We sell battery toys through ordinary toy shops and want a remote control toy robot: a human-shaped figure that walks, lights up and makes sounds.
Our own plastics moulding shop will build it. The handset already exists.

1. Volume is 100,000 a year. This is a cheap product, and cost comes straight after safety.
2. With arms down it stands 320 to 400 mm high and is at most 220 mm wide. With cells it weighs under 800 g.
3. On command it walks forward on a smooth floor at 60 mm/s or more, with legs that visibly swing and a body that stays upright. It need not steer or reverse.
4. The handset sends infrared on a 38 kHz carrier, from in front and from the height of a standing child's hand.
5. It has lit eyes, speech-quality sound, and buttons on the body so that it can be tried in the shop without the handset.
6. It runs at 6 V on AA cells (IEC LR6, up to 14.5 by 50.5 mm). Changing them takes a screwdriver, and the screw must not get lost.
7. Arms and head are posed by hand and stay put. Each hand holds our 20 g accessory, which has a soft plug 6.5 by 7.2 mm and 8 mm long.
8. With arms down it does not topple on a 10 degree slope, facing up or down.
9. A child will hold a leg while it walks, or push a foot with about 10 N. Nothing may break or burn out.
10. It must pass EN 71-1 and EN 62115. No gap that opens and shuts may trap a finger.
11. Mould tools should open straight, with slides only where nothing else works. Assembly is by hand, with screwdrivers and small presses.

## Design

**1. Loads from the brief**

I aim for 600 g. The pieces as drawn add up to nearer 690 g, so I take 7 N for weight. Three cases govern:
- Walking: 1 N of drag at each foot (0.15 of the weight).
- A held leg with the motor running.
- A 10 N push on a foot. At the end of a 140 mm leg that is 1.4 N m at the hip.

**2. One motor that makes steps**

A balancing walker must stand on one leg. At 800 g, with hips 35 mm off centre, that needs 7.8 N × 35 mm = 0.27 N m sideways at each hip, more than a micro servo of about 0.15 N m gives. Driven wheels in the feet would need two motors and leads across the ankles, and the legs would not swing.

I choose one brushed motor that rocks both legs in opposition. Wheels in the feet roll forward and lock backward, so each foot holds in turn while the other rolls.

**3. From motor to hip**

- Two eccentrics, thrown 3.5 mm and half a turn apart, run in closed yokes 29 mm above the hips. The swing is atan(3.5/29) = 6.9 degrees each way, and the stroke is 2 × 140 × sin 6.9° = 33.5 mm.
- The crank needs 2 × 1 N × 140 × 3.5/29 = 0.034 N m.
- Four spur stages (8:32, 10:30, 10:30, 12:40) give 120:1. The motor's 0.0007 N m then becomes 0.0007 × 120 × 0.66 = 0.055 N m. Half the ratio would give 0.028 and overload the motor.
- Speed is 9,300/120 = 77.5 rpm.
- Gears are module 0.5 in acetal. The last mesh sees at most 0.11 N m / 10 mm = 11 N, about 21 MPa on a tooth 3.5 mm wide.
- Both legs hang on one hardened 4 mm rod. All the weight on one leg, 23.5 mm outside the gearbox, gives 7 × 23.5/6.3 = 26 MPa.

**4. When a child holds on**

Cutting the current alone still lets the spinning rotor jolt the gears, so the output gear drives the crank through a spring-loaded ridge clutch. The spring gives 2.4 N/mm × 4.4 mm = 10.6 N as the ridges ride out. That slips at 0.089 N m, or 0.07 to 0.11 as friction varies. This lies above the running 0.055 and below the blocked motor's estimated 0.12 on tired cells. The controller stops a fully blocked motor after a second above 0.45 A. While the clutch slips the motor takes an estimated 0.41 A, so slipping goes on until the leg is freed. The controller therefore also ends each walk after 20 s, or about 1.4 m, until the next command; a test of heating and clutch wear has to confirm this time.

Near the ends of the stroke the eccentrics lock, and a push never reaches the clutch. Lever and thigh must carry it:
- One screw 9 mm from the hip would see 1,400/9 = 156 N. A key 28 by 7 mm turns the thigh instead, at about 10 MPa on its flanks, and the screw only holds it in.
- The yoke takes 1,400/29 = 48 N. If one wall, 5 by 3 mm, took this alone over the 10 mm to the slot's end, it would see 48 × 10/12.5 = 38 MPa, which acetal bears; the closed yoke shares it between two.

**5. Upright body, flat feet**

With a rigid ankle, 6.9 degrees would lift one axle of a 90 mm wheelbase by 11 mm. With a free ankle the body would fall over. A steel link inside each leg, pinned 14.5 mm behind hip and ankle, makes a parallelogram, so the soles stay parallel to the body.

A 10 N push on the toe's lower edge, 73 mm from the ankle, loads the link with up to 10 × 73/14.5 = 50 N. Its 3 mm rod stands 23.5 mm out of the gearbox and sees 50 × 23.5/2.65 = 440 MPa, so this rod is hardened too. The hip rod carries the link's pull and the push together, up to 60 × 23.5/6.3 = 224 MPa.

**6. Feet that grip one way**

Each foot has a free front axle and a rear axle with rubber tyres and a ten-tooth wheel. The rear axle lies in slots with 1.2 mm of travel. Drawn back, it rolls forward and jams on a tooth of the sole; pushed forward, it runs free. The loss per stroke is at most one tooth, π × 16/10 = 5.0 mm, plus the 1.2 mm.

A cuff on the foot fills the mouth of the shin, so the moving recess stays shallow.

**7. Arms and neck that stay put**

An acetal leaf clicks into 42 notches at the shoulder and five at the elbow. At 8 N it holds about 0.15 and 0.06 N m. A level arm with the accessory needs 0.45 N × 65 mm + 0.2 N × 121 mm = 0.053 N m. The shoulder has no stop to break. An O-ring brakes the neck, and a lug stops it at 30 degrees each way.

**8. Where the shells split**

Limb pivots run sideways, so limbs above the feet split into left and right halves and their bores lie along the mould's opening. A front and back split would either cut each bore in half along its axis or need a side core for it. The torso splits front and back, because buttons, grille, cells and screws all face that way. The shoulder guards split that way too, to close round the hubs.

Shells are ABS, 1.6 mm thick, or 1.5 mm on feet and small covers. The foot cover needs slides for its pin holes, and the left ear pod one for the antenna's socket. A window under the sole's tooth saves another.

**9. Power, signals and wires**

Four AA cells lie in the back. The receiver sits under a dark dome on the head, looking forward and 45 degrees up. Five cores pass through the hollow neck and eight go to the chest, 105 mm long so that the plug goes in before the shells close. The four sockets have 2, 3, 5 and 8 ways, so no plug fits another's. No wire enters a limb.

Bought parts: size 130 motor, 28 mm speaker, receiver, lamps, switches, plugs, dowel pins, O-ring and screws. One screw, 2.6 by 8 mm, serves 37 places.

**Making**

- Shells, gears, levers, hubs, wheels: injection moulded.
- Tyres: moulded rubber.
- Rods, axles, crank shaft, link pins: headed from wire. The crank shaft has ground flats that clock the eccentrics.
- Links and cell contacts: stamped strip.
- Springs: coiled wire.

**Assembly**

1. Build crank and clutch; press the pinion on the motor.
2. Load the gearbox, close it, then press on the eccentrics and both rods.
3. Build axles and feet; pin the links.
4. Screw levers to inner thighs, close the legs, push them on the rods.
5. Build arms and head.
6. Fit contacts, switch and main board in the back shell, and buttons, speaker and button board in the chest.
7. Lay gearbox, arms and head in the back shell, plug in, close, add the belt.
8. Fit cells and door, and drive the door's screw through its tight hole.

For service, five torso screws open the body once the belt is off and the cells are out, since two of the screws lie under them.

**Check against the brief**

The model doesn't yet have all the changes called for in this text: it still has the cemented joints and the rear axles in their present place.

1. Cost: not costed; parts, moulds and handwork must be priced before the moulds are ordered. The many separate limb halves make a large set of moulds.
2. Size: met, 352 mm to the antenna (353 at mid-stride), within 320 to 400, and 193 mm over the forearms, under 220. Mass: met by estimate, 600 to 690 g against 800 g.
3. Walking: 2 × (33.5 − 6.2) × 77.5/60 = 70 mm/s at the greatest ratchet loss; to be tested. Play in the pins lets the body rock, by an estimated 1.6 degrees.
4. Infrared: carrier matched; reception to be tested.
5. Eyes, sound, buttons: provided, with four eye lamps and four buttons; sound quality to be tested.
6. Cells: size met, as the box is 59.8 mm wide for 4 × 14.5 = 58 mm, and 57 − 2 − 50.5 = 4.5 mm of its length are left for each spring. The door's screw is waisted to stay in the door. With a 2.4 mm waist it would lift only 2.4 − 1.6 = 0.8 mm before its thread met the door, with 5.6 mm still in the shell, and further turning could drive the thread back out. So the screw is 14 mm long with a waist of 8 mm, and only its last 5.2 mm stand in the shell's thread. It lifts 8 − 1.6 = 6.4 mm, so it leaves that thread with 1.2 mm in hand and then turns idly in the door, which swings out at the top and slides off its tabs. Met by this sum. Someone who pulls at the screw while turning it might still thread it out of the door's 2.1 mm hole; to be tested.
7. Posing: holding torque has a margin of nearly three at the shoulder with a new leaf, but acetal creeps under the standing preload; to be tested after long storage too. The hand's socket is 7.2 mm wide and 6.25 to 6.44 mm high, a light grip on the plug.
8. Slope: with the centre of mass about 190 mm up, 10 degrees shifts it 34 mm. The cells put it about 4 mm behind centre, which leaves about 41 mm to the rear axles. That is about 7 mm in hand facing up, of which the play in the pins, half of it to the rear, can take (190 − 47) × tan 0.8° = 2 mm as the body leans about the ankles. About 5 mm is left, by estimate; to be tested, and if it topples the rear axles must move back. Facing down, 44 + 4 − 34 − 2 = 12 mm are left to the front axles, by the same estimate, but it rolls away unless chocked. With both arms forward and loaded it would topple.
9. Held or pushed leg: the stresses above stay below yield, about 65 MPa for acetal and 640 MPa for rods hardened to class 8.8, which their drawings must call for; to be tested, above all near the ends of the stroke, where the clutch protects least.
10. Standards and finger gaps: to be tested. The ankle recess is an estimated 4 mm deep.
11. Tools: met, with slides only for the foot cover and the left ear pod. Assembly: missed in part. It is all handwork, but fists, guards, visor, lens and several other parts also need cement, and some leads need solder. Press-fit pegs must replace the cement wherever a test shows that they withstand a child's pull. Will the buyer accept cement and solder for the rest?

design.py (build123d, millimetres) builds the pieces and their assembly, and ends with product, the parts list, where each made piece names the folder of its shop programs. Its other words: bodies: what moves as one, the first standing still; joins: how the copies of a body hold; joints: a tree, each at 0 in the pose drawn; stops: copies that meet at the end of a range; loops: pins that close a linkage; couples: gears, screws, belts and cables; rolls: how it runs on the floor; cables: drawn only; order: each copy with the way it comes from, and how far; show: about six seconds of the product at work; along: threaded on before the wire is fixed; bends: pressed aside as the other moves; yearly: how many are made in a year; spec: the ratings, loads, sizes and flows of such a product; drives: what moves each axis; tools: tool points with their payload. Part 1 of 4:

FILE: design.py
"""Walking toy robot: one motor rocks both legs, ratchet wheels in the feet turn that into steps."""

import math
from functools import cache

from build123d import *

# The robot faces -y and its left is +x. Body, head, leg and upper arm pieces keep their heights above the floor
# as it stands at attention; a limb's x counts outward from its own seam. Limbs are drawn for the left side.

# ---- Moulding and screws
WALL = 1.6
THIN = 1.5  # wall of small covers
RIB = 1.2
DRAFT = 1.5
BOSS_DRAFT = 0.6
PLAY = 0.2  # between moulded pieces
SCORE, SCORE_DEPTH = 0.7, 0.4  # panel lines
SCREW_D, SCREW_L, SCREW_PITCH, HEAD_D, HEAD_H = 2.6, 8, 1.17, 4.9, 2.1  # thread-forming pan head
PILOT, CLEAR = 2.1, 2.9
POST_D, WELL_D, WELL_BORE = 5.4, 8.2, 5.4
SPIGOT = 1.0  # a post's tip enters its well by this
SEAT = SPIGOT + WALL  # from the joint to the screw head
PEG_D = 2.4
LEAD_IN = 0.4  # chamfer at the mouth of a bore

# ---- Axes
SIDES = (1, -1)  # left and right
HIP_Z, LEG_X, LEG = 186, 35, 140
CRANK_Z, THROW = 215, 3.5
ANKLE_Z = HIP_Z - LEG
ANKLE_HIGH = 47
LINK_Y, LINK_RUN_Y = 14.5, 11  # the parallel link's eyes, and its strip between them, stand behind hip and ankle by this
SHOULDER_Z, ARM_X = 273, 76.5
ELBOW_Y, ELBOW_Z = -3, 213
NECK_Z = 297
SWING = math.degrees(math.atan(THROW / (CRANK_Z - HIP_Z)))
ELBOW_BEND, NECK_TURN, HUB_NOTCHES = 90, 30, 42  # ranges, and the clicks in a full turn of a shoulder
CLICK = 360 / HUB_NOTCHES
LEFT_RAISE, RIGHT_RAISE, ELBOW_POSE, NECK_POSE = 0, 4 * CLICK, 45, 8

# ---- Torso. Rows are height, from, to, depth, fullness (0 an ellipse, 1 nearly square)
TRUNK = [(224, -28, 28, 22.5, 0.5), (227, -33, 33, 25, 0.5), (236, -38.5, 38.5, 26.5, 0.5), (246, -46, 46, 27.5, 0.55), (256, -50.5, 50.5, 28, 0.7),
         (275, -51, 51, 27.5, 0.75), (288, -51, 51, 24.5, 0.75), (294, -49.5, 49.5, 20.5, 0.7), (NECK_Z, -45, 45, 16.5, 0.7)]
PELVIS = [(-22.5, 168), (22.5, 168), (22.5, 231), (-22.5, 231)]
PELVIS_DEPTH = 21
PECTORAL = [(247, 24, 42, 20, 0.5), (251, 14, 47, 28.5, 0.6), (259, 9, 48.5, 33, 0.72), (276, 6, 48.5, 33, 0.72), (283, 6, 47, 30, 0.65),
            (289, 12, 43, 22, 0.5)]
COLLAR = [(28, 284), (46.5, 284), (46.5, 303), (44.5, 305.5), (30, 305.5), (28, 303)]
COLLAR_DEPTH = 21
LAMP = [(31.5, 281.5), (45.5, 281.5), (45.5, 297), (31.5, 297)]
LAMP_DEPTH, LAMP_X, LAMP_Z = 31, 38.5, 289
ABS_PLATES = [[(1.2, 241), (18, 239.8), (19.5, 251), (1.2, 251.5)], [(1.2, 232), (16.3, 230.5), (17.7, 239), (1.2, 240.2)],
              [(1.2, 225.8), (14, 225.3), (16, 229.7), (1.2, 231.2)],
              [(20.5, 242.3), (29.5, 234), (33.5, 239), (23, 246.5)], [(24.5, 247), (34.2, 239.7), (39.5, 246.5)],
              [(18.7, 240), (17.6, 234.5), (24.7, 228.2), (29, 233.3), (19.9, 241.3)], [(17.3, 233.5), (15.6, 225.6), (21.5, 225.8), (24, 227.6)]]
STERNUM = [(-8.5, 252.3), (8.5, 252.3), (6, 257), (-6, 257)]
BREASTBONE = [(-9, 272), (9, 272), (2, 288), (-2, 288)]
CLAVICLE = [(12, 284.5), (25, 286), (25, 290), (13, 289)]
PECTORAL_LINE = [(36.5, 261.8), (47, 261.8)]
PELVIS_PADS = [[(14.3, 180.5), (18.6, 180.5), (18.6, 188), (15, 188.7)], [(15, 173), (18, 173), (18, 177), (15, 177)]]
GRILLE_Z, GRILLE_PITCH, GRILLE_SLOTS, GRILLE_W = 259, 2.2, 5, 14
BUTTONS = [(-32.5, 275), (-24.3, 275), (-16.1, 275)]
DEMO_AT = (-25.3, 260.7)
BUTTON_D, DEMO_D = 6.6, 7.2
PACK = [(-33, 224.5), (33, 224.5), (33, 296), (-33, 296)]  # battery box
PACK_DEPTH = 35

# ---- Belt
BELT = [(170, -27, 27, 26, 0.62), (196, -32, 32, 27, 0.5), (211, -36, 36, 27.5, 0.4), (228, -36.5, 36.5, 27.5, 0.4)]
BELT_TOP = 222.5
BELT_HEM = [(7, 175.5), (11.5, 194), (24, 201.5), (37, 210.5)]
BUCKLE = [(-6.3, 193), (6.3, 193), (8.8, 208), (6.8, 221), (-6.8, 221), (-8.8, 208)]
BUCKLE_DEPTH, LENS_Z = 31, 207.5
LENS_SEAT = BUCKLE_DEPTH - 1
TONGUE = [(-7, 176.5), (7, 176.5), (8.5, 194), (-8.5, 194)]
TONGUE_PADS = [[(-3.8, 189), (3.8, 189), (3.8, 192), (-3.8, 192)], [(-4.3, 186.2), (4.3, 186.2), (4.3, 187.8), (-4.3, 187.8)],
               [(-3.3, 180.5), (3.3, 180.5), (4.3, 185), (-4.3, 185)]]
BELT_LINES = [[(15.5, 204.5), (27.5, 214)], [(14, 197.5), (14.5, 202.5), (27, 211.3)], [(16, 199.5), (29, 208.5)],
              [(17.5, 215), (16.5, 221.5)], [(21.3, 216), (21.3, 221.5)], [(25, 217.5), (25, 221.5)]]
BRACKET_AT = (40.7, 222.3)
BRACKET = [(34.5, 217), (44, 218), (47.7, 222), (47.7, 227), (40.5, 235.5), (39, 234.5), (34.5, 227)]
BRACKET_STEP = [(34.6, 214.5), (41.5, 213), (44.5, 215.5), (45.5, 226), (39, 232), (34.6, 226)]

# ---- Head. Profiles are radius, height
HELMET = [(17.4, 311), (20, 319), (20.7, 328), (18.6, 336.5), (14.5, 342), (10.5, 344.8)]
HELMET_TOP = HELMET[-1][1]
NECK_R = 19.3
FACE_Y, EAR_X, EAR_Z, BROW_Z = 11, 18.5, 322.5, 329.3
CREST = [(330, -9, 9, 23.5, 0.3), (334, -11, 11, 22.5, 0.3), (340, -11, 11, 18, 0.3), (343.5, -8, 8, 13, 0.3)]
VISOR = [(316, -16.3, 16.3, 13, 0.4), (318, -17.2, 17.2, 14.3, 0.4), (327, -17.2, 17.2, 14.3, 0.4), (329, -16.6, 16.6, 13.2, 0.4)]
FACE = [(298.3, -8, 8, 12, 2, 2, 8), (304.5, -13.3, 13.3, 14, 7, 7, 8), (315.7, -15, 15, 14.8, 9.5, 9.5, 7)]
CHIN = [(-4.6, 299.2), (4.6, 299.2), (5, 303.8), (-5, 303.8)]
NOSE_GUARD = [(-2.5, 310.5), (2.5, 310.5), (4.3, 315), (-4.3, 315)]
CHEEK_GUARD = [(6.6, 305.2), (11.5, 305.4), (13.2, 311), (9.5, 310), (6.8, 308)]
JAW_HINGE = [(-14, 311.5), (-5, 311.5), (-5, 320), (-14, 319)]
JAW_GROOVES = (315, 317.5)
POD = [(11.2, 0), (11.7, 4.5), (10.3, 5), (9.8, 7.5), (7.5, 9.8)]
ANTENNA_AT, ANTENNA_LEAN = (22.9, -2.5, 335.5), 9
ANTENNA_FOOT = [(-9, 327), (4, 327), (1, ANTENNA_AT[2]), (-6, ANTENNA_AT[2])]
ANTENNA_PEG = 3.4
ANTENNA = [(2.7, 0), (2.7, 1.2), (2.3, 1.6), (2.3, 8), (2.9, 8.5), (2.9, 13), (2.2, 15.6), (1.2, 16.3)]
DOME_R, DOME_BRIM, DOME_SEAT, DOME_TOP = 8.3, 11, HELMET_TOP + 0.15, 350

# ---- Arm
GUARD_IN, GUARD_OUT, GUARD_MID = -24.3, -5, -15.3
GUARD = [(242.5, GUARD_IN, -13, 10, 1.5, 1.5, 3), (246, GUARD_IN, -9, 23.5, 2, 2, 4), (265, GUARD_IN, GUARD_OUT, 28.5, 2, 3.5, 5),
         (287, GUARD_IN, GUARD_OUT, 25, 2, 3.5, 5),
         (300.5, -23, -6, 14.5, 1.5, 3, 4), (302.5, -21, -8.5, 5, 1, 1, 2)]
GUARD_STUD, GUARD_STRIPE = (-16.6, 254.5), 3.1
CAP = [(249, -17.3, 17.3, 19.3, 0.25), (256, -19, 19, 20.3, 0.25), (268, -19.5, 19.5, 20, 0.22), (278, -17, 17, 17.3, 0.2),
       (283.5, -11.5, 11.5, 11.5, 0.2), (285.5, -6, 6, 6, 0.2)]
CAP_LUMP = [(-8, 267), (8, 267), (8, 284.5), (-8, 284.5)]
CAP_FIN = [(9.5, 263), (12.5, 262), (13.3, 273), (10.2, 277.5)]
BICEPS = [(235, -16, 14, 13.6, 0.1), (240, -17.5, 16.5, 16.3, 0.1), (245, -18, 17.5, 17.4, 0.1), (248.7, -17, 17, 16.6, 0.1)]
BAND = [(219, -15.5, 11.5, 11.5, 0.15), (223, -16.3, 12.5, 12.9, 0.15), (241, -14.8, 13.2, 12.9, 0.15)]
BALL = [(17.5, 0), (16.4, 5.5), (13.3, 10.2), (9.5, 12.6)]
BICEPS_SLIM = 2.2  # the outer half is flatter by this
BICEPS_FLUTES, BALL_LINES = (-13.5, -6, 6, 10.5), (160, 178, 20)  # y, and angles about the elbow
BAND_LINE_Z = 226.5
CHEEK_IN, CHEEK_OUT, CHEEK_R = 13.2, 15.4, 10.5
WRIST = -42  # the forearm and the fist count from the elbow
FOREARM = [(WRIST, -14, 14.5, 14.5, 0.45), (-36, -14, 16.5, 16.3, 0.5), (-26, -11.5, 17.5, 16.8, 0.55), (-16, -9, 17, 16.2, 0.65),
           (-6, -8, 15, 15.8, 0.7)]
FOREARM_FIN = [(-41, -6, 9, 17.5, 0.5), (-36, -8, 11, 20, 0.5), (-27, -7, 11, 19.5, 0.5), (-16, -3, 8, 15, 0.4)]
PALM = [(-75.5, -13, 12.5, 8, 0.45), (-73, -16, 15, 11.3, 0.45), (-67, -17.8, 16.5, 13.4, 0.45), (-56, -18.3, 17, 14.5, 0.45),
        (-47, -16.8, 15.5, 14, 0.45), (WRIST - 0.3, -13, 13, 12.3, 0.45)]
FINGER_Y, FINGER_PITCH, FINGER_W = -11.8, 7.9, 10
KNUCKLES = [(-77, 14.2), (-77.8, 15), (-77.5, 14.8), (-76.8, 13.4)]  # how far each finger reaches, and its outer width
THUMB = [(-74, -5, 2, 12.5, 0.3), (-70.5, -8.5, 4, 16.3, 0.3), (-63, -12, 2, 17, 0.3), (-55, -15.3, 0.5, 18.6, 0.3), (-48, -14.3, 1, 17.3, 0.3),
         (-44.5, -10.5, -1, 12.5, 0.3)]
PALM_SLIM, SOCKET_Z = 1.8, -61
THUMB_ROOT_Z, THUMB_CREASES, KNUCKLE_CREASE = -53, (-65.4, -67), 2.4  # the last counts from a finger's reach

# ---- Leg
HIP_DOME = [(20.3, 0), (19.3, 4.5), (16, 10.5), (11.5, 14.5)]
HIP_FLAT, HIP_RIVETS = 11, [(-12.5, 198), (-15.5, 182.5)]
THIGH = [(129.3, -11, 14, 9.5, 9.5), (135, -15.5, 18, 14, 14), (145, -18.5, 20, 17.3, 16), (158, -19.5, 20.8, 19, 15.3), (166, -19, 20.5, 19, 10.3),
         (176, -16, 17, 18.2, 9.8), (187, -8, 9, 16.2, 9), (192, -4, 5, 12, 8)]  # height, front, back, outer and inner width
MUSCLE = [(132, -16, 0, 7, 0.3), (138, -21, 0, 11.8, 0.3), (150, -23.5, -2, 13.3, 0.3), (158, -23.3, -5, 10.5, 0.25), (166, -22, -9, 5, 0.1),
          (171, -20, -13, 1.5, 0.1)]
KNEE_AT, KNEE_R, KNEE_W = (-11, 130.5), 6.5, 15
THIGH_CAP_AT = (1, 151)
HIP_CREASE = [(-20.5, 171.5), (-9, 187)]
THIGH_TONGUE, TONGUE_W = [(-9, 113), (17, 113), (17, 137), (-9, 137)], 9
SHIN_BOTTOM, SHIN_TOP = 42, 129
SHIN = [(38, -21, 25, 23.5, 0.8), (52, -20.5, 24, 23.5, 0.8), (66, -18.5, 21.5, 21, 0.7), (73, -18, 21, 18.3, 0.55), (100, -18, 22, 18.5, 0.5),
        (121, -17.5, 22, 18, 0.5), (SHIN_TOP, -15, 21, 16, 0.5)]
CALF = [(66, -5, 18, 19, 0.3), (70, -9, 24.5, 22.5, 0.3), (90, -12, 29.5, 25.8, 0.3), (108, -12, 30, 26, 0.3), (118, -9.5, 28, 23.8, 0.3),
        (124, -3, 19, 16, 0.3)]
SHIN_PLATE = [(58, -22.5, -8, 14.5, 6, 2, 4), (116, -27, -8, 15.5, 7, 2, 4), (131.5, -22.5, -8, 9.5, 4, 2, 2.5)]
CALF_LINE, FLANK_SLOT, FLANK_SLOT_W = [(-15, 108), (33, 108)], [(-12, 64), (-12, 72)], 1.8
ANKLE_GUARD = [(-31.5, 44.5, 60, 17, 0.85), (-24, 43.5, 62, 21.5, 0.85), (-16, 43, 59, 25.3, 0.85), (-8, 42.5, 54.5, 25.8, 0.85),
               (-3, 43.5, 52, 25.7, 0.85)]
ANKLE_RIBS = [(-30.7, 47.3, 5.4), (-31.3, 51.8, 4.2), (-30.3, 56.8, 6.4)]  # centre and diameter
ANKLE_STUDS, ANKLE_CAP_AT = [(-28.3, 48), (-28.3, 56)], (-6, 48.5)

# ---- Foot, counted from the floor under the ankle
SOLE_Z, FOOT_TOP = 1.5, 38
FOOT_PLAN = [(-24.7, -57), (24.7, -57), (29.5, -26), (29.5, 20), (24, 57), (-24, 57), (-29.5, 20), (-29.5, -26)]
FOOT_SIDE = [(-62, -4), (62, -4), (62, 16), (22.5, FOOT_TOP), (-30, FOOT_TOP), (-62, 31.5)]
FOOT_FRONT = [(-34, -5), (34, -5), (34, 19), (21.5, 39.5), (-21.5, 39.5), (-34, 19)]
TOE_CAP = [(-20, -54), (20, -54), (21, -18), (-21, -18)]
TOE_CAP_TOP = [(-16, -42), (16, -42), (16.5, -22), (-16.5, -22)]
TOE_CAP_Z = 40
TOE_SEAM = [(-20.9, -33), (-21.1, -53.8), (21.1, -53.8), (20.9, -33)]

# ---- Inside the torso
TORSO_SCREWS = [(-37.5, 297), (37.5, 297), (-22.3, 240), (22.3, 240), (0, 175.8)]
BELT_PEGS = [(-14, 216), (14, 216)]
NECK_JOURNAL, NECK_SEAT_Z, NECK_LUG = 11, 293.6, (4, 16.5)
RING_BORE, RING_CORD = 20, 1.5
HUB_R, HUB_JOURNAL, HUB_SQUARE = 11, 7, 9
HUB_IN, HUB_OUT = 42.6, 47.4
NOTCH = 0.4  # depth of a detent notch
LEAF_L, LEAF_SPAN, LEAF_T, LEAF_W, LEAF_NOSE, LEAF_PRELOAD = 27, 24, 1.4, 4.8, 3.2, 0.35  # 8 N between notches: a shoulder holds 0.15 N m, an elbow 0.06
LEAF_BACK = HUB_R - NOTCH - LEAF_PRELOAD + LEAF_NOSE  # from the shoulder axis to the back of its leaf
LEAF_X = (HUB_IN + HUB_OUT) / 2
CELL_D, CELL_L, CELL_PITCH = 14.3, 50.3, 14.9  # AA cell, IEC LR6: 14.5 x 50.5 at most
BAY_W, BAY_LOW, BAY_HIGH, BAY_FLOOR = 29.9, 230.5, 287.5, 19
CELL_Y = BAY_FLOOR + CELL_D / 2
CELL_X = [(k - 1.5) * CELL_PITCH for k in range(4)]
CONTACT_T, CONTACT_W, CONTACT_H, TAG_W, TAG_L, TAG_FOLD = 0.5, 12, 11.5, 3, 5.5, 0.25
GROOVE_W, GROOVE_LAP, GROOVE_H = 1, 1, 8  # the contacts slide down behind lips
CELL_SPRING_D, CELL_SPRING_WIRE = 5.4, 0.5
EYELET_D, EYELET_H = CELL_SPRING_D - 2 * CELL_SPRING_WIRE + 0.05, 1  # drawn from a contact: it carries a spring, or touches a cell's plus pole
CELL_SPRING_L = BAY_HIGH - BAY_LOW - 2 * CONTACT_T - EYELET_H - CELL_L
DOOR_SCREW, DOOR_T, DOOR_TAB_W, DOOR_SLIDE = (0, 291.5), 1.6, 4, 1.6
DOOR_SCREW_L, WAIST_D, WAIST_L, DOOR_GRIP = 14, 1.8, 8, 5.2  # the door's captive screw; the last is its length in the shell's thread
SWITCH_AT, SWITCH_POD, SWITCH_DEPTH = (-37.8, SHOULDER_Z), [(-44.3, 263.5), (-31, 263.5), (-31, 282.5), (-44.3, 282.5)], 30
SWITCH_L, SWITCH_W, SWITCH_H, SWITCH_TRAVEL, SWITCH_PITCH = 12.7, 6.9, 8, 4, 4.7
SPEAKER_AT, SPEAKER_SEAT = (0, 261), 23.3
SPEAKER_D = 28  # outside diameter
SPEAKER_H = 5  # depth over all
SPEAKER_RIM = 2  # width of the gasket on the rim
SPEAKER_RIM_H = 0.6  # gasket thickness
SPEAKER_TRAY = 2.6  # basket depth, rim to floor
SPEAKER_FLOOR = 22  # diameter of the basket's floor
SPEAKER_CUP = 13.5  # magnet cup diameter
SPEAKER_VENT = 2.2  # vents in the floor
BOARD_T, BOARD_HOLE, BOARD_SCREW_L = 1.2, 2.9, 7
MAIN_BOARD, MAIN_SCREWS, MAIN_FACE = (-38.5, -13, 245.5, 290), [(-27, 249.5), (-27, 286)], 11  # x and z of its edges, of its screws, and y of its back
BUTTON_BOARD, BUTTON_SCREWS, BUTTON_FACE = (-39, -11.8, 251.4, 287.5), [(-34.7, 264.5), (-24.3, 283.7)], 19
VISOR_BOARD, VISOR_SCREWS, VISOR_FACE = (-13.8, 13.8, 308.3, 334), [(-7.5, 312.2), (7.5, 312.2)], 5.2
TACT_H, TACT_TRAVEL, BUTTON_SLEEVE, BUTTON_TOP = 5, 0.25, 27.3, 35
BUTTON_FLANGE = BUTTON_SLEEVE - BUTTON_FACE - TACT_H - 0.3  # leaves the button free of its switch
VISOR_LEDS = [((k - 1.5) * 7.4, 323.3) for k in range(4)]
HELMET_SCREW, HELMET_PEGS, EAR_PEG = (0, 304.5), [(-11.5, 337), (11.5, 337)], 3

# ---- Drive
MODULE, SHIFT, BACKLASH = 0.5, 0.35, 0.06
STAGES = [(12, 40), (10, 30), (10, 30), (8, 32)]  # pinion and wheel, from the crank up to the motor
RATIO = math.prod(wheel / pinion for pinion, wheel in STAGES)
SHAFT_Z = [CRANK_Z + sum(MODULE * (a + b) / 2 + 0.1 for a, b in STAGES[:k]) for k in range(5)]
MOTOR_Z = SHAFT_Z[4]
GEAR_X = {1: (-6, -1, 1.5), 2: (-2, 2, 4.5), 3: (1, 5, 7.5)}  # by shaft: end of the pinion, both faces of the wheel
OUTPUT_X, PINION_X, COLLAR_X, COLLAR_SPIGOT = (-5.5, -2), (2.9, 7.9), 7.3, 2.5
PINION_TIGHT = 0.04  # on the motor's plain shaft; more would split the pinion
CLUTCH_TEETH, CLUTCH_R, CLUTCH_RIDGE, CLUTCH_DEEP, CLUTCH_FLANK = 6, 6.5, (4, 6.2), 0.7, 40
CLUTCH_SPRING_D, CLUTCH_WIRE, CLUTCH_COILS, CLUTCH_FREE = 8, 0.8, 4, 13
CASE, CASE_W, CASE_WALL = (-13, 15, 180.2, 278), 11.5, 1.6
CASE_IN = CASE_W - CASE_WALL
CASE_HEEL = [(LINK_Y + 4.2, CASE[2]), (LINK_Y + 4.2, HIP_Z + 5), (CASE[1], HIP_Z + 11)]  # carries the link rod
ROD_BOSS, CRANK_BOSS = 7.6, 14.4  # the walls are thickened in to this round the rods, and out to this round the crank shaft
PIN_BOSS_D = 4.2  # the compound gears' ends run against these bosses
CASE_SCREWS = [(0, 197), (-5.5, 270.5), (7.5, 270.5)]
CRADLE_Z, FENCE_X, LEAD_SLOT_X = [200, 240], -45, -31
MOTOR_D, MOTOR_FLATS, MOTOR_L, MOTOR_BOSS, MOTOR_TAB = 20.1, 15.1, 25, 6.1, 6.6  # size 130 can
MOTOR_RIB_Y, MOTOR_RIB_W, MOTOR_GRIP = 3.5, 0.5, 0.02  # crush ribs in the motor's pocket
HIP_ROD_D, ROD_D, PIN_D, RUN, SNUG = 4, 3, 2, 0.1, 0.04
TIGHT, ABS_TIGHT = 0.06, 0.04  # in acetal and in ABS, under the knurl that holds
HIP_ROD_L, LINK_ROD_L, CRANK_L, AXLE_L = 98, 80, 40.6, 40
STOP_RISE, STOP_L = 0.7, 1  # upset collars that rods and ratchets are pressed up to
LINK_ROD_POINT = (0.7, 2.5)  # taper that finds the link's eye: how far it falls, over what length
CRANK_BODY_D, CRANK_FLAT, CRANK_FLAT_X = 4, 1, CRANK_BOSS + 0.3  # the flats stand this far from the axis, and start here
GEAR_PIN_L, ANKLE_PIN_L, LINK_PIN_L = 20, 36, 20
ECCENTRIC_D, LEVER_X, YOKE_WALL = 12, (16.5, 19.5), 5
LEVER_KEY, LEVER_KEY_W, LEVER_SOCKET = (-9, 12), 7, 2.4  # the key that turns the thigh: its ends below and above the hip, its width, its depth in the thigh
LEVER_SCREW_Z = HIP_Z + LEVER_KEY[0]
LINK_T, LINK_W, LINK_EYE, LINK_HOLE = 1, 6, 3.5, ROD_D + RUN

# ---- Inside the limbs
THIGH_SCREWS, LINK_GUIDES = [(-10, 194), THIGH_CAP_AT], [141, 169]
KNEE_SCREW, KNEE_RIB_Z = (1, 120.5), 114.2
SHIN_SCREWS = [KNEE_SCREW, (-7, 92), (22, 97), (-6, 62)]
ARM_SCREW, FOREARM_SCREW = (-1, 240), (4, -27)
ARM_NECK, NECK_OUT, NECK_IN = [(-8.5, 243), (8.5, 243), (8.5, 279.8), (-8.5, 279.8)], 6, 4.8
PIVOT_JOINT, ELBOW_STOP_R, ELBOW_STOP_ARC, ELBOW_CLICKS = 4.5, 8.6, 30, 5
PIVOT_TIP_D, PIVOT_RAMP = 6, 30  # the pivot's tip passes under the leaf's nose, and a cone of this angle lifts it
ELBOW_PAD = BALL[-1][1] - 2.9  # inner face of the thick wall round the elbow's bearing
HUB_END = NECK_OUT - 0.5  # end of the hub's shank, in the arm's x
ELBOW = (ELBOW_Y, ELBOW_Z)
ELBOW_LEAF_Z = ELBOW_Z + WELL_D / 2 - NOTCH - LEAF_PRELOAD + LEAF_NOSE
ELBOW_GAP = [(-22, -10.5), (24, -10.5), (24, 14), (-22, 14)]  # the forearm is cut away here between its cheeks
WRIST_NECK = 7
FIST_PEGS, GUARD_PEGS = [(-6, -53), (7, -66)], [(GUARD_MID, 289), (GUARD_MID, 261)]
LUG, LUG_TOP = (-10, 10, -7, LINK_Y + 5.8), 53
CUFF = [(13.5, -29.7), (17.6, -16), (20.2, -4), (20.2, 15), (14.5, 20.8)]  # half the plan of the foot's upstand, which fills the mouth of shin and ankle guard
CUFF_TOP, CUFF_NOSE, CUFF_KNEE, CUFF_PLAY = 43.3, 46, -12, 1.1  # its height, its height in front, the y at which it starts to rise, and the room round it
WHEEL_D, RIM_D, TYRE_BORE, WHEEL_W, WHEEL_X, CRADLE_X = 16, 12, 11.6, 4, 16, 12
FRONT_AXLE, REAR_AXLE, AXLE_SHIFT = -44, 46, 1.2
AXLE_Z = WHEEL_D / 2
AXLE_TOP = AXLE_Z + PIN_D / 2 + 0.05
RATCHET_R, RATCHET_TEETH, RATCHET_W = 4.3, 10, 5
SOLE_SCREWS, SOLE_JOINT = [(0, -33), (0, 30)], 25  # one beside each axle, to hold its bed and the ratchet's tooth up

# ---- Sockets on the main board: ways, pitch, and x and z of their middle
# Battery, motor, head and chest each have their own number of ways, so that no plug fits another's socket.
SOCKETS = {"J1": (2, 2, -34.3, 250), "J2": (3, 2, -18.6, 249.5), "J3": (5, 1.5, -18.7, 286), "J4": (8, 1.5, -30, 279.3)}
PLUG_H, LEAD_HOLE, LED_PITCH, LED_STAND = 7.5, 0.9, 2.54, 2.8
RECEIVER_PADS = [((k - 1) * LED_PITCH, 331) for k in range(3)]
VISOR_PADS = [((k - 2) * 2, 317.3) for k in range(5)]
BUTTON_PADS = [(-36 + 2.1 * k, 253.2) for k in range(8)]
LAMP_PADS, SPEAKER_PADS = ([(-15.5, z + 2.1 * k) for k in range(2)] for z in (256.3, 261.5))
RECEIVER_LENS, RECEIVER_TILT = (-1, HELMET_TOP + 1.1), 45  # y and z of its middle inside the dome; it looks forward and up


# ---- Shaping helpers. A "half" is a parting plane and the side of it that a shell lies on: u and v run in the plane, h away from it.
FRONT, BACK = (Plane.XZ, 1), (Plane.XZ, -1)
OUTER, INNER = (Plane.YZ, 1), (Plane.YZ, -1)
UP, DOWN = (Plane.XY, 1), (Plane.XY, -1)
FAR = 60
ON_BASE = (Align.CENTER, Align.CENTER, Align.MIN)


def tan(angle):
    return math.tan(math.radians(angle))


def polar(radius, angle, about=(0, 0)):
    return about[0] + radius * math.cos(math.radians(angle)), about[1] + radius * math.sin(math.radians(angle))


def spot(half, u, v, h):
    return half[0].from_local_coords((u, v, half[1] * h))


def pull(half):
    return half[0].z_dir * half[1]


def shifted(half, h):
    return half[0].offset(half[1] * h), half[1]


def opposite(half):
    return half[0], -half[1]


def box(u0, u1, v0, v1):
    return [(u0, v0), (u1, v0), (u1, v1), (u0, v1)]


def around(at, wide, high):
    return box(at[0] - wide / 2, at[0] + wide / 2, at[1] - high / 2, at[1] + high / 2)


def flipped(outline, side):
    return [(side * u, v) for u, v in outline]


def shrunk(outline, by):
    """The outline with every side moved inward."""
    turn = math.copysign(1, sum(a[0] * b[1] - b[0] * a[1] for a, b in zip(outline, outline[1:] + outline[:1])))
    points, moved = [Vector(p) for p in outline], []
    for a, b, c in zip(points[-1:] + points, points, points[1:] + points[:1]):
        m, n = (Vector(-d.Y, d.X).normalized() * turn for d in (b - a, c - b))
        moved.append(tuple(b + (m + n) * (by / (1 + m.dot(n))))[:2])
    return moved


def loop(half, outline, h, r=0):
    """The outline as a wire at height h, its corners rounded by r."""
    points = [spot(half, u, v, h) for u, v in outline]
    if r <= 0:
        return Wire.make_polygon(points)
    corners = []
    for a, b, c in zip(points[-1:] + points, points, points[1:] + points[:1]):
        p, q = (a - b).normalized(), (c - b).normalized()
        angle = math.acos(p.dot(q)) / 2
        corners.append((b + p * (r / math.tan(angle)), b + (p + q).normalized() * (r / math.sin(angle) - r), b + q * (r / math.tan(angle))))
    return Wire([e for c, d in zip(corners, corners[1:] + corners[:1]) for e in (Edge.make_three_point_arc(*c), Edge.make_line(c[2], d[0]))])


def ruled(loops):
    """A loft with straight flanks, whose flat faces are true planes."""
    faces = Solid.make_loft(loops, True).faces()
    return Solid(Shell([Face(f.outer_wire()) if f.geom_type == GeomType.BSPLINE and f.is_planar else f for f in faces]))


def stack(half, outline, levels, r=0):
    """A ruled body through the outline at levels of (height, how far it is drawn in)."""
    return ruled([loop(half, shrunk(outline, by), h, r and max(r - by, 0.3)) for h, by in levels])


def prism(half, outline, h0, h1, draft=DRAFT, r=0):
    """Has its size at h0, and narrows toward h1."""
    return stack(half, outline, [(h0, 0), (h1, abs(h1 - h0) * tan(draft))], r)


def block(half, outline, top, bevel, inset=0, r=0, draft=DRAFT):
    """A drafted lump with a bevelled top that stands on the parting plane; with inset, the room inside it."""
    bevel, top, foot = max(bevel - 0.6 * inset, 0.3), top - inset, -2 - abs(inset) / 2
    return stack(half, outline, [(h, inset + h * tan(draft) + by) for h, by in ((foot, 0), (top - bevel, 0), (top, bevel))], r)


def turned(half, at, profile, curve=()):
    """Revolved about the pull through a profile of (radius, height) that starts and ends on the axis; curve: the first and last point of a smooth stretch."""
    points = [spot(half, at[0] + r, at[1], h) for r, h in profile]
    return Solid.revolve(Face(chain(points, curve)), 360, Axis(spot(half, *at, 0), pull(half)))


def chain(points, curve=()):
    if not curve:
        return Wire.make_polygon(points)
    rest = points[curve[1]:] + points[:curve[0] + 1]
    return Wire([Edge.make_spline(points[curve[0]:curve[1] + 1]), *(Edge.make_line(a, b) for a, b in zip(rest, rest[1:]))])


def peg(half, at, d, h0, h1, draft=BOSS_DRAFT):
    """A round pin of diameter d at h0 that narrows toward h1; a negative draft widens it."""
    return turned(half, at, [(0, h0), (d / 2, h0), (d / 2 - abs(h1 - h0) * tan(draft), h1), (0, h1)])


def knob(half, at, d, top, edge, inset=0, foot=-2):
    """A round lump with a rounded edge."""
    r, top, edge = d / 2 - inset, top - inset, max(edge - inset, 0.4)
    arc = [polar(edge, a, (r - edge, top - edge)) for a in (6, 45, 84)]
    return turned(half, at, [(0, foot - abs(inset) / 2), (r + (top - foot) * tan(BOSS_DRAFT), foot - abs(inset) / 2), *arc, (0, top)], (2, 4))


def dome(half, at, profile, inset=0):
    """A crowned disc through (radius, height) with a flat top."""
    inner = moved_in(profile, inset)
    top = profile[-1][1] - inset
    inner[0], inner[-1] = (profile[0][0] - inset, 0), (inner[-1][0], top)
    foot = -2.3 - abs(inset) / 2
    return turned(half, at, [(0, foot), (inner[0][0] + 0.1, foot), (inner[0][0], -0.4), *inner[1:], (0, top)], (2, len(inner) + 1))


def moved_in(profile, by):
    """An open profile, offset toward its axis."""
    points = [Vector(p) for p in profile]
    ways = [(b - a).normalized() for a, b in zip(points[:1] + points, points[1:] + points[-1:])]
    return [(p.X - w.Y * by, p.Y + w.X * by) for p, w in zip(points, ways)]


def flowing(rows, step=0.2):
    """Many close rows, on curves that pass through the given ones and never overshoot them."""
    spans = [math.hypot(b[0] - a[0], max(abs(q - p) for p, q in zip(a[1:4], b[1:4]))) for a, b in zip(rows, rows[1:])]
    rates = [[(q - p) / s for p, q in zip(a, b)] for a, b, s in zip(rows, rows[1:], spans)]
    slopes = [rates[0], *([2 * p * q / (p + q) if p * q > 0 else 0 for p, q in zip(a, b)] for a, b in zip(rates, rates[1:])), rates[-1]]
    fine = []
    for k, s in enumerate(spans):
        for t in (i / round(s / step) for i in range(round(s / step))):
            fine.append([(1 + 2 * t) * (1 - t) ** 2 * a + t * (1 - t) ** 2 * s * p + t * t * (3 - 2 * t) * b + t * t * (t - 1) * s * q
                         for a, b, p, q in zip(rows[k], rows[k + 1], slopes[k], slopes[k + 1])])
    return fine + [list(rows[-1])]


def hull(half, rows, inset=0, sections=14):
    """A smooth half body along v through rows of (v, u0, u1, height, fullness), drafted all round; with inset, the room inside it."""
    fine, laid, way = flowing(rows), [], math.copysign(1, inset)
    low, high = rows[0][0], rows[-1][0]
    for row in fine:
        if inset > 0 and not low + inset <= row[0] <= high - inset:
            continue
        near = [(r, way * math.sqrt(inset ** 2 - (r[0] - row[0]) ** 2)) for r in fine if abs(r[0] - row[0]) <= abs(inset)]
        u0, u1, top = (sign * way * min(way * (sign * r[i] - w) for r, w in near) for i, sign in ((1, -1), (2, 1), (3, 1)))
        if not inset or (u1 - u0 > 2.5 and top > 1):
            laid.append((row[0] if inset >= 0 else row[0] - inset * (2 * (row[0] - low) / (high - low) - 1), u0, u1, top, row[4]))
    foot, arches = -1.5 - abs(inset) / 2, []
    for k in range(sections):
        v, u0, u1, top, full = laid[round(k * (len(laid) - 1) / (sections - 1))]
        mid, wide, tilt = (u0 + u1) / 2, (u1 - u0) / 2, tan(DRAFT) * (1 - 2 * k / (sections - 1))
        shoulder = [(1, foot), (1, (0.36 + 0.48 * full) * top), (0.54 + 0.42 * full, top)]
        poles = [(-a, h) for a, h in shoulder] + [(0, top)] + shoulder[::-1]
        poles = [spot(half, mid + a * (wide - h * tan(DRAFT)), v + h * tilt, h) for a, h in poles]
        arches.append(Wire([Edge.make_bspline(poles, [0, 0, 0, 0, 1, 2, 3, 4, 4, 4, 4], 3)]))
    skin = Shell.make_loft(arches).face()
    *rims, first, last = skin.edges().sort_by(lambda e: (e @ 0.5).dot(pull(half)))
    chords = [Edge.make_line(e @ 0, e @ 1) for e in (first, last)]
    return Solid(Shell([skin, Face(Wire([*rims, *chords])), Face(Wire([first, chords[0]])), Face(Wire([last, chords[1]]))]))


def facets(half, rows, inset=0):
    """A faceted half body along v through rows of (v, u0, u1, height, bevel at u0, bevel at u1, depth of the bevels)."""
    wires, last, foot = [], len(rows) - 1, -1.7 - abs(inset) / 2
    ridge = moved_in([(rows[0][3], rows[0][0] - 1), *((r[3], r[0]) for r in rows[1:-1]), (rows[-1][3], rows[-1][0] + 1)], inset)
    for k, (v, u0, u1, top, b0, b1, deep) in enumerate(rows):
        end = (k == 0) - (k == last)
        v, top = (v + end * inset, top - inset) if end else ridge[k][::-1]
        u0, u1, lean = u0 + inset, u1 - inset, tan(DRAFT)
        b0, b1 = (max(b - 0.6 * inset, 0.5) for b in (b0, b1))
        side = max(top - max(deep - 0.6 * inset, 0.5), 0.5)
        section = [(u0 + foot * lean, foot), (u0 + side * lean, side), (u0 + side * lean + b0, top), (u1 - side * lean - b1, top),
                   (u1 - side * lean, side), (u1 - foot * lean, foot)]
        wires.append(Wire.make_polygon([spot(half, u, v + end * h * lean, h) for u, h in section]))
    return ruled(wires)


def height(half, body, at):
    """How far the body's surface stands over a point of the parting plane."""
    start = spot(half, *at, 0)
    return max((p - start).dot(pull(half)) for p, _ in body.find_intersection_points(Axis(start, pull(half))))


def plate(half, body, outline, rise, bevel):
    """An armour plate with bevelled edges that stands proud of a curved body."""
    crown = shrunk(outline, bevel)
    tops = [Vector(u, v, height(half, body, (u, v))) for u, v in crown]
    centre = sum(tops, Vector()) / len(tops)
    normal = sum(((a - centre).cross(b - centre) for a, b in zip(tops, tops[1:] + tops[:1])), Vector())
    level = lambda u, v: centre.Z - ((u - centre.X) * normal.X + (v - centre.Y) * normal.Y) / normal.Z
    layers = ((shrunk(outline, -0.15), -3.5), (outline, -0.3), (crown, rise))
    return ruled([Wire.make_polygon([spot(half, u, v, level(u, v) + up) for u, v in points]) for points, up in layers])


def stroke(line, wide):
    """The outline of an open polyline drawn with a width."""
    points = [Vector(p) for p in line]
    normals = [Vector(a.Y - b.Y, b.X - a.X).normalized() for a, b in zip(points, points[1:])]
    sides = [(m + n) * (wide / 2 / (1 + m.dot(n))) for m, n in zip(normals[:1] + normals, normals + normals[-1:])]
    return [tuple(p + s)[:2] for p, s in zip(points, sides)] + [tuple(p - s)[:2] for p, s in zip(points, sides)][::-1]


def scores(half, floor, lines, wide=SCORE, low=-1):
    """Cutters for panel lines, which go down to the floor body."""
    cutters = [prism(half, stroke(line, wide), low, FAR, -0.3) for line in lines]
    return [s for c in cutters for s in c.cut(*floor).solids()]


def under(half):
    """All that lies on the other side of the parting plane."""
    return prism(half, box(-400, 400, -400, 400), -120, 0, 0)


def cut_all(bodies, cutters):
    """The union of the bodies, less the cutters."""
    whole = bodies[0].fuse(*bodies[1:]) if len(bodies) > 1 else bodies[0]
    return (whole.cut(*cutters) if cutters else whole).solids()


def rod(start, way, d, length):
    return Solid.make_cylinder(d / 2, length, Plane(start, z_dir=way))


def drill(half, at, d, h0, h1):
    return peg(half, at, d, h0, h1, 0)


def boss(half, at, d, tip=0):
    """A round boss that rises from its tip to the wall."""
    return peg(half, at, d, tip, FAR, -BOSS_DRAFT)


def rib(half, outline, tip):
    return prism(half, outline, tip, FAR, -BOSS_DRAFT)


def post(half, at, joint=0):
    """The boss that a screw cuts its thread in; its tip centres the well of the other half."""
    return boss(half, at, POST_D, joint - SPIGOT)


def pilot(half, at, tip, end):
    return turned(half, at, [(0, tip - 0.1), (PILOT / 2 + 0.4, tip - 0.1), (PILOT / 2 + 0.04, tip + 0.3),
                             (PILOT / 2 + 0.04 - (end - tip) * tan(BOSS_DRAFT), end), (0, end)])


def bearing(half, at, d, mouth, end):
    """A bore for a pin: true to size over its last 2.8 mm, drafted from there to its mouth."""
    land = end - 2.8
    return turned(half, at, [(0, mouth), (d / 2 + (land - mouth) * tan(BOSS_DRAFT), mouth), (d / 2, land), (d / 2, end), (0, end)])


def lead_in(half, at, d, h, way=1):
    """The chamfer of a bore that opens at height h and runs on that way."""
    mouth, end = h - way * 0.1, h + way * (LEAD_IN + 0.1)
    return turned(half, at, [(0, mouth), (d / 2 + LEAD_IN + 0.1, mouth), (d / 2 - 0.1, end), (0, end)])


def well(half, at, joint=0):
    """The boss that a screw's head sinks into."""
    return boss(half, at, WELL_D, joint)


def well_bore(half, at, joint=0):
    socket, bore = POST_D / 2 + 0.08, WELL_BORE / 2
    levels = [(0, -0.1), (socket + 0.15, -0.1), (socket, SPIGOT), (CLEAR / 2, SPIGOT), (CLEAR / 2, SEAT), (bore, SEAT),
              (bore + FAR * tan(BOSS_DRAFT), FAR), (0, FAR)]
    return turned(half, at, [(r, h + joint) for r, h in levels])


def fixings(half, skin, screws, posts):
    """Bosses and their holes at each screw: posts in one half, wells in the other."""
    if not posts:
        return [well(half, at) for at in screws], [well_bore(half, at) for at in screws]
    ends = [min(23, *(height(half, skin, polar(1, a, at)) - WALL for a in (0, 120, 240))) for at in screws]
    return [post(half, at) for at in screws], [pilot(half, at, -SPIGOT, end - 0.3) for at, end in zip(screws, ends)]


def dowels(half, skin, places, male):
    """Bosses, pegs and holes that locate two halves on each other."""
    if male:
        return [boss(half, at, 3.4) for at in places], [peg(half, at, PEG_D, 0.5, -2.5, 1) for at in places], []
    return [boss(half, at, 4.8) for at in places], [], [peg(half, at, PEG_D + 0.08, -0.5, height(half, skin, at) - WALL) for at in places]


def lever_key(half, hip, grow, h0, h1, draft=BOSS_DRAFT):
    """The round-ended key between leg lever and thigh, larger all round by grow."""
    r = LEVER_KEY_W / 2 + grow
    return prism(half, box(-r, r, hip + LEVER_KEY[0] - r, hip + LEVER_KEY[1] + r), h0, h1, draft, r - 0.25)


def hollow(half, room, bosses=()):
    """What a half shell's core takes away: its room and all beyond the parting, but for the bosses."""
    return cut_all([*room, under(half)], bosses)


def mirrored(part):
    return mirror(part, Plane.YZ)


# ---- Outer forms. Each gives its bodies at an inset: 0 is the skin, WALL the room inside it.
def torso_form(half, inset=0):
    bodies = [hull(half, TRUNK, inset, 18), block(half, PELVIS, PELVIS_DEPTH, 3, inset, 4.5)]
    for side in SIDES:
        bodies.append(block(half, flipped(COLLAR, side), COLLAR_DEPTH, 2.5, inset))
        if half is FRONT:
            pectoral = hull(half, PECTORAL, inset)
            bodies += [pectoral if side > 0 else pectoral.mirror(Plane.YZ), block(half, flipped(LAMP, side), LAMP_DEPTH, 1, inset, 1.5)]
    if half is FRONT:
        return bodies
    bodies += [block(half, PACK, PACK_DEPTH, 1, inset, 3.5, 1), block(half, SWITCH_POD, SWITCH_DEPTH, 0.5, inset, 0, 1.2)]
    return cut_all(bodies, [prism(half, shrunk(box(-BAY_W, BAY_W, BAY_LOW, BAY_HIGH), -inset), BAY_FLOOR - inset, 45, -0.8)])


def belt_form(half, inset=0):
    return [hull(half, BELT, inset, 8)] + ([block(half, BUCKLE, BUCKLE_DEPTH, 0.6, inset, 0, 0.6)] if half is FRONT else [])


def belt_hems(half):
    """What trims the girdle to its shield shape."""
    hem = BELT_HEM if half is FRONT else [(7, 199), *BELT_HEM[2:]]
    below = [(45, hem[-1][1]), (45, 160), (-45, 160), (-45, hem[-1][1]), *flipped(hem, -1)[::-1], *hem]
    return [prism(half, below, -5, 36, 0.7), prism(half, box(-45, 45, BELT_TOP, 240), -5, 36, 0.7)]


def helmet_form(half, inset=0):
    skull = moved_in(HELMET, inset)
    top, base = HELMET[-1][1] - inset, NECK_Z + 0.4 + inset
    skull[-1] = (skull[-1][0], top)
    profile = [(0, base - 0.4), (NECK_R - inset, base + 0.2), *skull, (0, top + 0.4)]
    body = turned(UP, (0, 0), profile, (2, len(skull) + 1)).rotate(Axis.Z, -90 if half is BACK else 90)
    body &= prism(half, box(inset - EAR_X, EAR_X - inset, 280, 360), -2, 30, 1)
    if half is BACK:
        return body.solids()
    land = prism(half, box(-30, 30, 280, BROW_Z + inset), FACE_Y - inset, 40, -DRAFT)
    return cut_all([body.solid(), hull(half, CREST, inset, 8)], [land])


def thigh_form(half, inset=0):
    column = 3 if half is OUTER else 4
    bodies = [hull(half, [(*r[:3], r[column], 0.3) for r in THIGH], inset, 16), block(half, THIGH_TONGUE, TONGUE_W, 1, inset),
              knob(half, KNEE_AT, 2 * KNEE_R, KNEE_W, 4, inset)]
    bodies.append(hull(half, MUSCLE, inset, 12))
    if half is OUTER:
        return bodies + [dome(half, (0, HIP_Z), HIP_DOME, inset), knob(half, (0, HIP_Z), 20, 19.3, 2.5, inset)]
    return bodies + [knob(half, (0, HIP_Z), 2 * HIP_DOME[0][0] - 0.2, HIP_FLAT, 2.5, inset), knob(half, THIGH_CAP_AT, 23, 19.3, 2.5, inset),
                     knob(half, THIGH_CAP_AT, 17, 22.3, 2.5, inset, -2.6)]


def shin_form(half, inset=0):
    return [hull(half, SHIN, inset, 18), hull(half, CALF, inset), facets(half, SHIN_PLATE, inset)]


def ankle_guard_form(half, inset=0):
    return [hull((Plane.ZY, -half[1]), ANKLE_GUARD, inset, 10)]


def foot_form(inset=0):
    body = prism(UP, shrunk(FOOT_PLAN, inset), SOLE_Z, 45, 3) if not inset else prism(UP, shrunk(FOOT_PLAN, inset - 2 * tan(3)), SOLE_Z - 2, 45, 3)
    body = body & prism(OUTER, shrunk(FOOT_SIDE, inset), -40, 40, 0) & prism(FRONT, shrunk(FOOT_FRONT, inset), -70, 70, 0)
    body = body.solid()
    if not inset:
        body = body.fillet(2, [e for e in body.edges() if e.center().Z > SOLE_Z + 1])
    toe = ruled([loop(UP, shrunk(TOE_CAP, inset), 32 - inset / 2, 5 - inset),
                 loop(UP, shrunk(TOE_CAP_TOP, inset / 2), TOE_CAP_Z - inset, 2.8 - inset / 2)])
    return [body, toe]


def guard_form(half, inset=0):
    return [facets(half, GUARD, inset)]


CAP_HALF = shifted(OUTER, GUARD_OUT)


def cap_form(inset=0):
    return [hull(CAP_HALF, CAP if inset <= 0 else [*CAP[:-1], (284.6, -9.3, 9.3, 9.3, 0.2)], inset, 20), block(CAP_HALF, CAP_LUMP, 23, 4, inset, 2)]


def upper_arm_form(half, inset=0):
    neck, slim = (NECK_OUT, BICEPS_SLIM) if half is OUTER else (NECK_IN, 0)
    biceps, band = ([(*r[:3], r[3] - share * slim, r[4]) for r in rows] for rows, share in ((BICEPS, 1), (BAND, 0.4)))
    return [block(half, ARM_NECK, neck, 0.5, inset), hull(half, biceps, inset, 8), hull(half, band, inset, 8), dome(half, ELBOW, BALL, inset)]


def forearm_form(half, inset=0):
    return [hull(half, FOREARM, inset, 10)] + ([hull(half, FOREARM_FIN, inset, 10)] if half is OUTER else [])


def fist_form(half, inset=0):
    slim = 0 if half is OUTER else PALM_SLIM
    wrist = block(half, box(-WRIST_NECK, WRIST_NECK, WRIST - 6, WRIST + 4.2 + 2 * inset), WRIST_NECK, 1, inset)
    return [hull(half, [(*r[:3], r[3] - slim, r[4]) for r in PALM], inset, 12), wrist] + ([] if half is OUTER else [hull(half, THUMB, inset, 12)])


def finger(half, k, inset=0):
    (tip, wide), slim = KNUCKLES[k], 0 if half is OUTER else PALM_SLIM
    rows = [(FINGER_Y + k * FINGER_PITCH + a * FINGER_W / 2, tip + back + inset, -56 - back - inset, wide - slim - back - inset, 0.5)
            for a, back in ((-1, 3.6), (-0.7, 1.1), (0, 0), (0.7, 1.1), (1, 3.6))]
    return hull((Plane.ZY, -half[1]), rows, 0, 9)


# ---- Torso
def torso_openings(half):
    """Bearings of neck and shoulders, and the ways out for the leg levers and the link rod."""
    ways = [rod((0, 0, NECK_Z - 6), (0, 0, 1), 2 * (NECK_JOURNAL + PLAY), 8)]
    for side in SIDES:
        ways.append(rod((side * (HUB_OUT - 1), 0, SHOULDER_Z), (side, 0, 0), 2 * HUB_JOURNAL + 0.3, 8))
        ways.append(prism(half, flipped(box(18.5, 25, HIP_Z + LEVER_KEY[0] - 4.2, HIP_Z + LEVER_KEY[1] + 4.2), side), -3, 5.7))
        if half is BACK:
            ways.append(prism(half, flipped(box(18.7, 24.8, HIP_Z - 1.85, HIP_Z + 1.85), side), -2, LINK_Y + 1.9, 1))  # props the link rod
    if half is BACK:
        ways += [prism(half, around((x, BAY_LOW - 0.9), DOOR_TAB_W + 0.7, 2.8), 10, PACK_DEPTH - WALL - 0.1, 0.5) for x in (-CELL_PITCH, CELL_PITCH)]
    return ways


def torso_ribs(half):
    """Pads at neck and shoulders, and the cradle that holds the gearbox."""
    reach = (-CASE[0] if half is FRONT else CASE[1]) + 0.1
    ribs = [rib(half, box(-14, 14, NECK_SEAT_Z, NECK_Z + 2), 0), rib(half, box(-0.7, 0.7, CASE[3] + 0.1, CASE[3] + 11), 6)]
    ribs += [rib(half, flipped(box(HUB_OUT + 0.3, 54, SHOULDER_Z - 10, SHOULDER_Z + 10), side), 0) for side in SIDES]
    for z, end, tip in zip(CRADLE_Z, (-15.5, FENCE_X), (10, 0)):  # the upper one runs on as a fence between the leads and the right yoke
        gaps = [prism(half, around((0, z), 2 * CASE_W + PLAY, 6), reach, -1, -1), prism(half, box(0, 20, z - 3, z + 3), -1, 10, 1)]
        if not tip:  # a slot that holds the belt lamp's leads, or the minus lead
            gaps.append(prism(half, around((0, z), 2.6, 6), 0, reach + 3.5) if half is FRONT else prism(half, around((LEAD_SLOT_X, z), 1.4, 6), -1, 3.5))
        ribs += rib(half, box(end, 15.5, z - RIB / 2 + 0.1, z + RIB / 2 - 0.1), tip).cut(*gaps).solids()
    return ribs


def shoulder_pads(half):
    return [prism(half, flipped(box(49.5, ARM_X + GUARD_IN - 0.3, SHOULDER_Z - 9.5, SHOULDER_Z + 9.5), side), -1, 9.5, 1) for side in SIDES]


def chest_windows():
    slots = [prism(FRONT, around((0, GRILLE_Z + k * GRILLE_PITCH), GRILLE_W, 1.05), 24.5, 36, -0.5) for k in range(GRILLE_SLOTS)]
    guides = [peg(FRONT, at, d + 0.3, BUTTON_SLEEVE - 0.5, 40, -0.5) for at, d in [*((b, BUTTON_D) for b in BUTTONS), (DEMO_AT, DEMO_D)]]
    pegs = [drill(FRONT, at, PEG_D + 0.1, PELVIS_DEPTH - 2.3, PELVIS_DEPTH + 1) for at in BELT_PEGS]
    return [*slots, *guides, *pegs, drill(FRONT, (0, LENS_Z), 3.1, PELVIS_DEPTH - 2.3, PELVIS_DEPTH + 1)]

def make_chest_shell():
    half, form = FRONT, torso_form(FRONT)
    with BuildPart() as chest:
        add(form + shoulder_pads(half))
        skin = chest.part
        bosses, pilots = fixings(half, skin, TORSO_SCREWS, True)
        add([plate(half, form[0], flipped(o, side), 1.3, 0.9) for o in ABS_PLATES for side in SIDES])
        add([plate(half, form[0], o, 1, 0.9) for o in (STERNUM, BREASTBONE)] + [plate(half, form[0], flipped(CLAVICLE, side), 0.9, 0.7) for side in SIDES])
        add([prism(half, flipped(pad, side), PELVIS_DEPTH - 0.3, PELVIS_DEPTH + 0.6, 20) for pad in PELVIS_PADS for side in SIDES])
        ledge = scores(half, [hull(half, PECTORAL, SCORE_DEPTH)], [PECTORAL_LINE], low=26)
        add(ledge + [cutter.mirror(Plane.YZ) for cutter in ledge], mode=Mode.SUBTRACT)
        with BuildSketch(Plane.XZ.offset(LAMP_DEPTH)):  # the collar lamps' faces
            with Locations((-LAMP_X, LAMP_Z)):
                RectangleRounded(9.6, 12.4, 0.8)
                Rectangle(7, 9.6, mode=Mode.SUBTRACT)
                Rectangle(5.2, 7.8)
            with Locations((LAMP_X, LAMP_Z - 2.7), (LAMP_X, LAMP_Z + 2.7)):
                Circle(2.4)
                Circle(1.5, mode=Mode.SUBTRACT)
                Circle(0.8)
        extrude(amount=0.6)
        seat = boss(half, SPEAKER_AT, SPEAKER_D + 2.7, SPEAKER_SEAT - 2.5)  # ring for the speaker's rim
        seat -= turned(half, SPEAKER_AT, [(0, 18), (SPEAKER_D / 2 + 0.3, 18), (SPEAKER_D / 2 + 0.1, SPEAKER_SEAT), (12.8, SPEAKER_SEAT), (12.2, 70),
                                          (0, 70)])
        bosses += [seat, *torso_ribs(half), *(boss(half, at, POST_D, BUTTON_FACE) for at in BUTTON_SCREWS)]
        bosses += [boss(half, at, d + 2.7, BUTTON_SLEEVE) for at, d in [*((b, BUTTON_D) for b in BUTTONS), (DEMO_AT, DEMO_D)]]
        add(hollow(half, torso_form(half, WALL), bosses), mode=Mode.SUBTRACT)
        pilots += [pilot(half, at, BUTTON_FACE, height(half, skin, at) - WALL) for at in BUTTON_SCREWS]
        add(pilots + torso_openings(half) + chest_windows(), mode=Mode.SUBTRACT)
    return chest.part


def contact_places():
    """Middle x, z of the inner face's wall and width in cells of each contact: the two single ones carry the leads."""
    return [(CELL_X[0], BAY_LOW, 1), (CELL_X[3], BAY_LOW, 1), (0, BAY_LOW, 2), (-CELL_PITCH, BAY_HIGH, 2), (CELL_PITCH, BAY_HIGH, 2)]


def contact_grooves(z):
    """Lips along the end wall at z, behind which the edges of its contacts slide."""
    way = math.copysign(1, (BAY_LOW + BAY_HIGH) / 2 - z)
    plates = [(x, contact_width(cells) / 2) for x, at, cells in contact_places() if at == z]
    strip = lambda x, half, z0, z1: box(x - half, x + half, z + way * z0, z + way * z1)
    rooms = [prism(BACK, strip(x, half + by, -1, deep), BAY_FLOOR - 1, PACK_DEPTH, -BOSS_DRAFT)
             for x, half in plates for by, deep in ((PLAY, GROOVE_W), (-GROOVE_LAP, 4))]
    return prism(BACK, strip(0, BAY_W + 0.5, -0.6, GROOVE_W + RIB + 0.1), BAY_FLOOR - 0.5, BAY_FLOOR + GROOVE_H, BOSS_DRAFT).cut(*rooms).solids()


def back_windows():
    slots = [prism(BACK, around((x, z + math.copysign(CONTACT_T + PLAY, 260 - z) / 2), TAG_W + PLAY, CONTACT_T + PLAY), BAY_FLOOR - 2.2,
                   BAY_FLOOR + 0.1, 0) for x, z, _ in contact_places()]
    pegs = [drill(BACK, at, PEG_D + 0.1, PELVIS_DEPTH - 2.3, PELVIS_DEPTH + 1) for at in BELT_PEGS]
    lever = prism(BACK, around(SWITCH_AT, 4, 2 * SWITCH_TRAVEL + 1), SWITCH_DEPTH - 2.2, SWITCH_DEPTH + 1, -1)
    end, thread = PACK_DEPTH - 14, PACK_DEPTH + DOOR_T - DOOR_SCREW_L + DOOR_GRIP
    screw = [(0, end), (PILOT / 2, end), (PILOT / 2, thread), (CLEAR / 2, thread), (CLEAR / 2, PACK_DEPTH + 1), (0, PACK_DEPTH + 1)]
    return [*slots, *pegs, lever, turned(BACK, DOOR_SCREW, screw)]


def make_back_shell():
    half = BACK
    with BuildPart() as back:
        add(torso_form(half) + shoulder_pads(half))
        with BuildSketch(Plane.XZ.offset(-BAY_FLOOR)):  # ribs between the cells
            with Locations((0, (BAY_LOW + BAY_HIGH) / 2 + 3)):
                with GridLocations(CELL_PITCH, 1, 3, 1):
                    Rectangle(RIB, 30)
        extrude(amount=-3)
        add(contact_grooves(BAY_LOW) + contact_grooves(BAY_HIGH))
        bosses, bores = fixings(half, back.part, TORSO_SCREWS, False)
        bosses += [*torso_ribs(half), boss(half, DOOR_SCREW, 6.4, PACK_DEPTH - 13.5), *(boss(half, at, POST_D, MAIN_FACE) for at in MAIN_SCREWS)]
        stop = NECK_LUG[0] * math.cos(math.radians(NECK_TURN)) + NECK_LUG[1] * math.sin(math.radians(NECK_TURN))
        bosses.append(rib(half, [(u + 0.5, v) for u, v in shrunk(SWITCH_POD, 0.3)], SWITCH_DEPTH - SWITCH_H))  # the switch is cemented in a pocket
        pockets = [prism(half, around(SWITCH_AT, SWITCH_W + 0.3, SWITCH_L + 0.3), SWITCH_DEPTH - SWITCH_H - 0.5, SWITCH_DEPTH - WALL, 0.55)]
        for side in SIDES:
            bosses.append(rib(half, flipped(box(stop + 0.02, stop + 2, NECK_SEAT_Z - 3, NECK_Z), side), 9.5))  # neck stop
            for end in SIDES:
                bosses.append(rib(half, around((side * (LEAF_X + 1.6), SHOULDER_Z + end * (LEAF_SPAN / 2 + 1.5)), LEAF_W + 5.6, 3), LEAF_BACK - 2.6))  # leaf seat
            pockets.append(prism(half, around((side * LEAF_X, SHOULDER_Z), LEAF_W + 0.4, LEAF_L + 0.4), LEAF_BACK - 3, LEAF_BACK, 1))
        add(hollow(half, torso_form(half, WALL), bosses), mode=Mode.SUBTRACT)
        bores += [pilot(half, at, MAIN_FACE, BAY_FLOOR - 1.3) for at in MAIN_SCREWS]
        add(bores + pockets + torso_openings(half) + back_windows(), mode=Mode.SUBTRACT)
    return back.part


def make_battery_door():
    lid, tab_top = Plane.XZ.offset(-PACK_DEPTH), PACK_DEPTH - WALL - 0.2
    with BuildPart() as door:
        add(prism(BACK, box(-BAY_W - 1.3, BAY_W + 1.3, BAY_LOW, DOOR_SCREW[1] + 3.2), PACK_DEPTH, PACK_DEPTH + DOOR_T, 3, 2))
        with BuildSketch(lid):  # ribs that keep the cells down and the door in line
            with Locations((0, 250), (0, 272)):
                Rectangle(2 * BAY_W - 0.2, RIB)
        extrude(amount=PACK_DEPTH - BAY_FLOOR - CELL_D - 0.3)
        for x in (-CELL_PITCH, CELL_PITCH):
            with BuildSketch(Plane.YZ.offset(x)):
                Polygon((PACK_DEPTH, BAY_LOW), (PACK_DEPTH, BAY_LOW + 1.4), (tab_top - 1.3, BAY_LOW + 1.4),
                        (tab_top - 1.3, BAY_LOW - DOOR_SLIDE + 0.2), (tab_top, BAY_LOW - DOOR_SLIDE + 0.2), (tab_top, BAY_LOW), align=None)
            extrude(amount=DOOR_TAB_W / 2, both=True)
        with BuildSketch(lid.offset(-DOOR_T)):  # thumb grip
            with Locations((0, 278)):
                with GridLocations(1, 2.4, 1, 4):
                    SlotOverall(16, 1)
        extrude(amount=-0.5)
        add(drill(BACK, DOOR_SCREW, PILOT, PACK_DEPTH - 1, FAR), mode=Mode.SUBTRACT)
    return door.part
